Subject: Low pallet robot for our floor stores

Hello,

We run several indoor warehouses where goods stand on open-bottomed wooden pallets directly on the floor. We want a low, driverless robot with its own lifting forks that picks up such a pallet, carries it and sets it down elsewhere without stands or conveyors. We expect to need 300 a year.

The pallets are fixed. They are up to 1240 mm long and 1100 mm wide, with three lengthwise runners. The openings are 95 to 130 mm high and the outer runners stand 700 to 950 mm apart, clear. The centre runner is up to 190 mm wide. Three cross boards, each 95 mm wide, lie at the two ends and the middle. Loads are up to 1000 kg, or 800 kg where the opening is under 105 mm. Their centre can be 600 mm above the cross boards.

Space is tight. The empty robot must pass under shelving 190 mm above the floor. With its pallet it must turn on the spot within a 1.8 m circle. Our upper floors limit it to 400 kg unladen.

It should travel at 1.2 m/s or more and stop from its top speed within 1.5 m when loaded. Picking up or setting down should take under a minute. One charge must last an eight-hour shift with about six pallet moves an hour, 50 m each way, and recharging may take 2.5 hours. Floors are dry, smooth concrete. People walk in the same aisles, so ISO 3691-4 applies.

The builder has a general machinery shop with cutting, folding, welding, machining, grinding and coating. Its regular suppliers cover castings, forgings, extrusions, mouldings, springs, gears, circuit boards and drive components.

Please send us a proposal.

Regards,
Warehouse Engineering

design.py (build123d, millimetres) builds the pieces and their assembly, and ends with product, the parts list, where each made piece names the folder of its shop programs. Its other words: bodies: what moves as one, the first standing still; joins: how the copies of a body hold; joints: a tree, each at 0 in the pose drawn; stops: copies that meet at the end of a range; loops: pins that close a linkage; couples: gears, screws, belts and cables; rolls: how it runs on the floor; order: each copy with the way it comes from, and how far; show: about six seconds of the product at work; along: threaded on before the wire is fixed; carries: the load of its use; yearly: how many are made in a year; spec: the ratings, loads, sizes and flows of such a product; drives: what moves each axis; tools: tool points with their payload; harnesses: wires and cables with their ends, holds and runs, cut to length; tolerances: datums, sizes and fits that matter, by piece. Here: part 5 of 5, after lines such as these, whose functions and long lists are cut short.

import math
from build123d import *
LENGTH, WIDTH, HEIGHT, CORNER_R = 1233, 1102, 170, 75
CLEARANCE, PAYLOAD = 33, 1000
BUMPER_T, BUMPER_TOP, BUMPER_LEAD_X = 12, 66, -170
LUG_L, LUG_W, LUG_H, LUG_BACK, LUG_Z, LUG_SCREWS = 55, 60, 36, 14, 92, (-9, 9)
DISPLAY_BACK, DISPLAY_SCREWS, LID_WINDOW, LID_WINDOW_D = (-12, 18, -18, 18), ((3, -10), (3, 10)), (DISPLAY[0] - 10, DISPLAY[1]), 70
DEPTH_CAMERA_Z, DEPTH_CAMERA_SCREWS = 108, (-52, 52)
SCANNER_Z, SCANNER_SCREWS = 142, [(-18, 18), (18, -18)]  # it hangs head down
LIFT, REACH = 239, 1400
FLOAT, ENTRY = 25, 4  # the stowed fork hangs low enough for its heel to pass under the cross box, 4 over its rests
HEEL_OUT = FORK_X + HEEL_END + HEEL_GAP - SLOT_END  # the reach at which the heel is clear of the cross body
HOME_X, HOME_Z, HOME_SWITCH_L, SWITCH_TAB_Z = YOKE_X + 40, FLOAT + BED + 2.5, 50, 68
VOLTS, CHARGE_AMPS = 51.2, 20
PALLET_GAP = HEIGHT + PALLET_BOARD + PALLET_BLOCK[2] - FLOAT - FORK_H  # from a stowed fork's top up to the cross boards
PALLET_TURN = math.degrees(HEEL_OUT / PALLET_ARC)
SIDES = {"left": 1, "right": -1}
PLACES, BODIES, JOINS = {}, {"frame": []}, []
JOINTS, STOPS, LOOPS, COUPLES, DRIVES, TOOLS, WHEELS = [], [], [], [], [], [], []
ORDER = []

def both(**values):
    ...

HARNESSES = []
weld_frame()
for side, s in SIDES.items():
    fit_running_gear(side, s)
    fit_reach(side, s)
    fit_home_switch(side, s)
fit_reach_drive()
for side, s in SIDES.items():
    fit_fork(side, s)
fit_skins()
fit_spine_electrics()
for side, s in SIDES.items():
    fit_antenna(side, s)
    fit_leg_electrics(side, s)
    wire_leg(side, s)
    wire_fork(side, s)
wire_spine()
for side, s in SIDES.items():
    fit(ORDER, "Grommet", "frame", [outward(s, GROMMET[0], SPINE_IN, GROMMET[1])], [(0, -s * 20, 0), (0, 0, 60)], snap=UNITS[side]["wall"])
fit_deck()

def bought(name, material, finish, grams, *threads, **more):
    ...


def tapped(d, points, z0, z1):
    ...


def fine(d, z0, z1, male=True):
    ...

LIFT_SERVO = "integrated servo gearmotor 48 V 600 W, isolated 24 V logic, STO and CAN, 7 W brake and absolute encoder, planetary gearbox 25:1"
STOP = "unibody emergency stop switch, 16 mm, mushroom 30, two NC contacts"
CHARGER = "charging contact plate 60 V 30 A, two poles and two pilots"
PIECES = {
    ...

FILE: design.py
    "Lift output": bought(LIFT_SERVO, "steel", "steel", 160),
    "Floor roller": bought("polyurethane pallet roller 50 x 25 on ball bearings 6002, bore 15, 180 kg", "polyurethane", "#b8742c plastic", 210),
    "Battery": bought("LiFePO4 battery pack 51.2 V 30 Ah, 50 A, with BMS protection, thermistors, remote on/off loop, charge port and two handles",
                      "steel", "#2c4f8a paint", 15000),
    "Contactor": bought("DC contactor 100 A with precharge and mirror contact, coil 24 V", "PBT", "black plastic", 220),
    "Main fuse": bought("bolt-down fuse 50 A 80 V, slow, in its holder", "PBT", "black plastic", 60),
    "Computer": bought("fanless navigation computer 24 V 15 W with Wi-Fi and CAN", "aluminium", "aluminium", 650),
    "Safety controller": bought("mobile safety controller 24 V 4 W, PL d, category 3: stop, edge, two-channel sensor and encoder inputs, two safe scanner links, timed outputs",
                                "PC", "#e8c21a plastic", 380),
    "Servo drive": bought("servo drive 48 V 25 A, 60 A peak, isolated 24 V logic supply, CANopen and safe torque off, brake and encoder outputs",
                          "aluminium", "#3a3f47 paint", 520),
    "Code camera": bought("floor code camera with ring light and inertial sensor, USB", "aluminium", "black paint", 220),
    "Load camera": bought("pallet code camera, USB", "aluminium", "black paint", 70),
    "Depth camera": bought("depth camera, USB", "aluminium", "black paint", 120, *tapped(4, [(x, 0) for x in DEPTH_CAMERA_SCREWS], 0, 8)),
    "Scanner": bought("safety laser scanner 80 x 80 x 95, 24 V 6 W, type 3, PL d, 270 degrees, 5 m, switched fields and range data on a safe link",
                      "aluminium", "black paint", 500, *tapped(5, SCANNER_SCREWS, 0, 8)),
    "Display": bought("5 inch display module, USB", "glass", "#d5d9d6 plastic", 150, *tapped(4, DISPLAY_SCREWS, 0, 8)),
    "Speaker": bought("loudspeaker 44 mm, 8 ohm 3 W", "steel", "black paint", 45),
    "Antenna": bought("self-adhesive dual-band Wi-Fi film antenna", "PET", "black plastic", 1.5),
    "Power button": bought("push button 19 mm, latching, lit white 24 V, with socket", "stainless steel", "#fff4dc plastic", 22, fine(19, 0, -16)),
    "Reset button": bought("push button 12 mm, momentary", "stainless steel", "#5b6070 plastic", 9, fine(12, 0, -16)),
    "Stop button body": bought(STOP, "PA6", "yellow plastic", 10, fine(16, -0.5, -9.5)),
    "Stop button head": bought(STOP, "PA6", "#a3201a plastic", 6),
    **{f"Panel nut M{d}": bought(f"lock nut M{d} x 1", "brass", "nickel", d / 7, fine(d, 0, 3, False)) for d in (12, 16, 19)},
    "Tip sensor": bought("photoelectric sensor M12, 24 V, 100 mm range", "brass", "black plastic", 18, fine(12, 0, -24)),
    "Home switch": bought("fail-safe inductive sensor M12, 24 V, PL d, two self-tested outputs that are on with steel at 0.5 to 4", "stainless steel", "steel", 30,
                          fine(12, 0, -HOME_SWITCH_L)),
    "Lift switch": bought("flat inductive proximity sensor, 24 V", "PBT", "yellow plastic", 8),
    "Long bumper": bought("self-adhesive lipped safety edge 33 x 15, 8k2, 2800 long", "rubber", "#1b1d20 rubber", 1200),
    "Short bumper": bought("self-adhesive lipped safety edge 33 x 15, 8k2, 650 long", "rubber", "#1b1d20 rubber", 280),
    "Spine bumper": bought("self-adhesive safety bumper pad 184 x 55 x 12, 8k2", "rubber", "#1b1d20 rubber", 110),
    "Charge block": bought(CHARGER, "PA6", "#1b1d20 plastic", 130),
    "Charge pad": bought(CHARGER, "copper", "nickel", 45),
    "Pilot contact": bought(CHARGER, "brass", "nickel", 4),
    "Spacer 10": bought("nylon spacer sleeve 3.2 x 6 x 10", "PA6", "white plastic", 0.3),
    "Spacer 5": bought("nylon spacer sleeve 3.2 x 6 x 5", "PA6", "white plastic", 0.15),
    "Grommet": bought("rubber grommet 24 x 19 for 6 mm plate", "rubber", "black rubber", 3),
    "Lead bush": bought("rubber sleeve grommet 10 x 6", "rubber", "black rubber", 0.8),
    "Tie mount": bought("self-adhesive cable tie mount 12 x 12", "PA6", "white plastic", 0.3),
    "Pallet": bought("open-bottom wooden pallet 1240 x 900", "pine", "pine", 12000, prop=True),
}

# It drives up and sets its pallet down. The forks stand on the floor, draw their heels out from under the cross body and bring them back over it.
# They lift the pallet off the deck, the body drives out from under it, and the forks sink.
APPROACH, OVER_DECK = 500, 120  # how far the tops have risen when the heels pass between deck and pallet
SHOW = [
    {"light": True, "seconds": 0.2},
    {"move": {"roll": -APPROACH}, "seconds": 0.6},
    {"move": {**both(float=-FLOAT, lift=FLOAT)}, "seconds": 0.3},
    {"move": {**both(lift=FLOAT + ENTRY), "pallet.slide": -ENTRY}, "seconds": 0.1},
    {"move": {"left reach": HEEL_OUT, "pallet.turn": PALLET_TURN}, "seconds": 0.5},
    {"move": {**both(lift=FLOAT + OVER_DECK), "pallet.slide": -OVER_DECK}, "seconds": 0.6},
    {"move": {"left reach": 0, "pallet.turn": 0}, "seconds": 0.5},
    {"move": {**both(lift=FLOAT + PALLET_GAP), "pallet.slide": -PALLET_GAP}, "seconds": 0.3},
    {"move": both(lift=LIFT), "seconds": 0.4},
    {"move": {"left reach": REACH, "roll": REACH - APPROACH}, "seconds": 1.8},
    {"move": both(lift=15), "seconds": 1.1},
]

product = {
    "name": "Low-profile pallet robot with two nested lifting forks",
    "yearly": 300,
    "pieces": PIECES,
    "bodies": BODIES,
    "joins": JOINS,
    "joints": JOINTS,
    "stops": STOPS,
    "loops": LOOPS,
    "couples": COUPLES,
    "drives": DRIVES,
    "tools": TOOLS,
    "rolls": {"along": [1, 0, 0], "wheels": WHEELS},
    "order": ORDER,
    "harnesses": HARNESSES,
    "show": SHOW,
    "tolerances": {"together": [[side.title() + " reach arm", "Arm hanger"] for side in SIDES]},  # screwed up, reamed for the dowels, and kept as a pair
    "carries": [{"on": ["Left deck-1", "Spine deck-1", "Right deck-1"], "newtons": 9.81 * PAYLOAD}],
    "spec": {"size": [LENGTH - BUMPER_T + LUG_L, WIDTH, HEIGHT], "grams": 316600, "volts": VOLTS, "run_hours": 8},
}
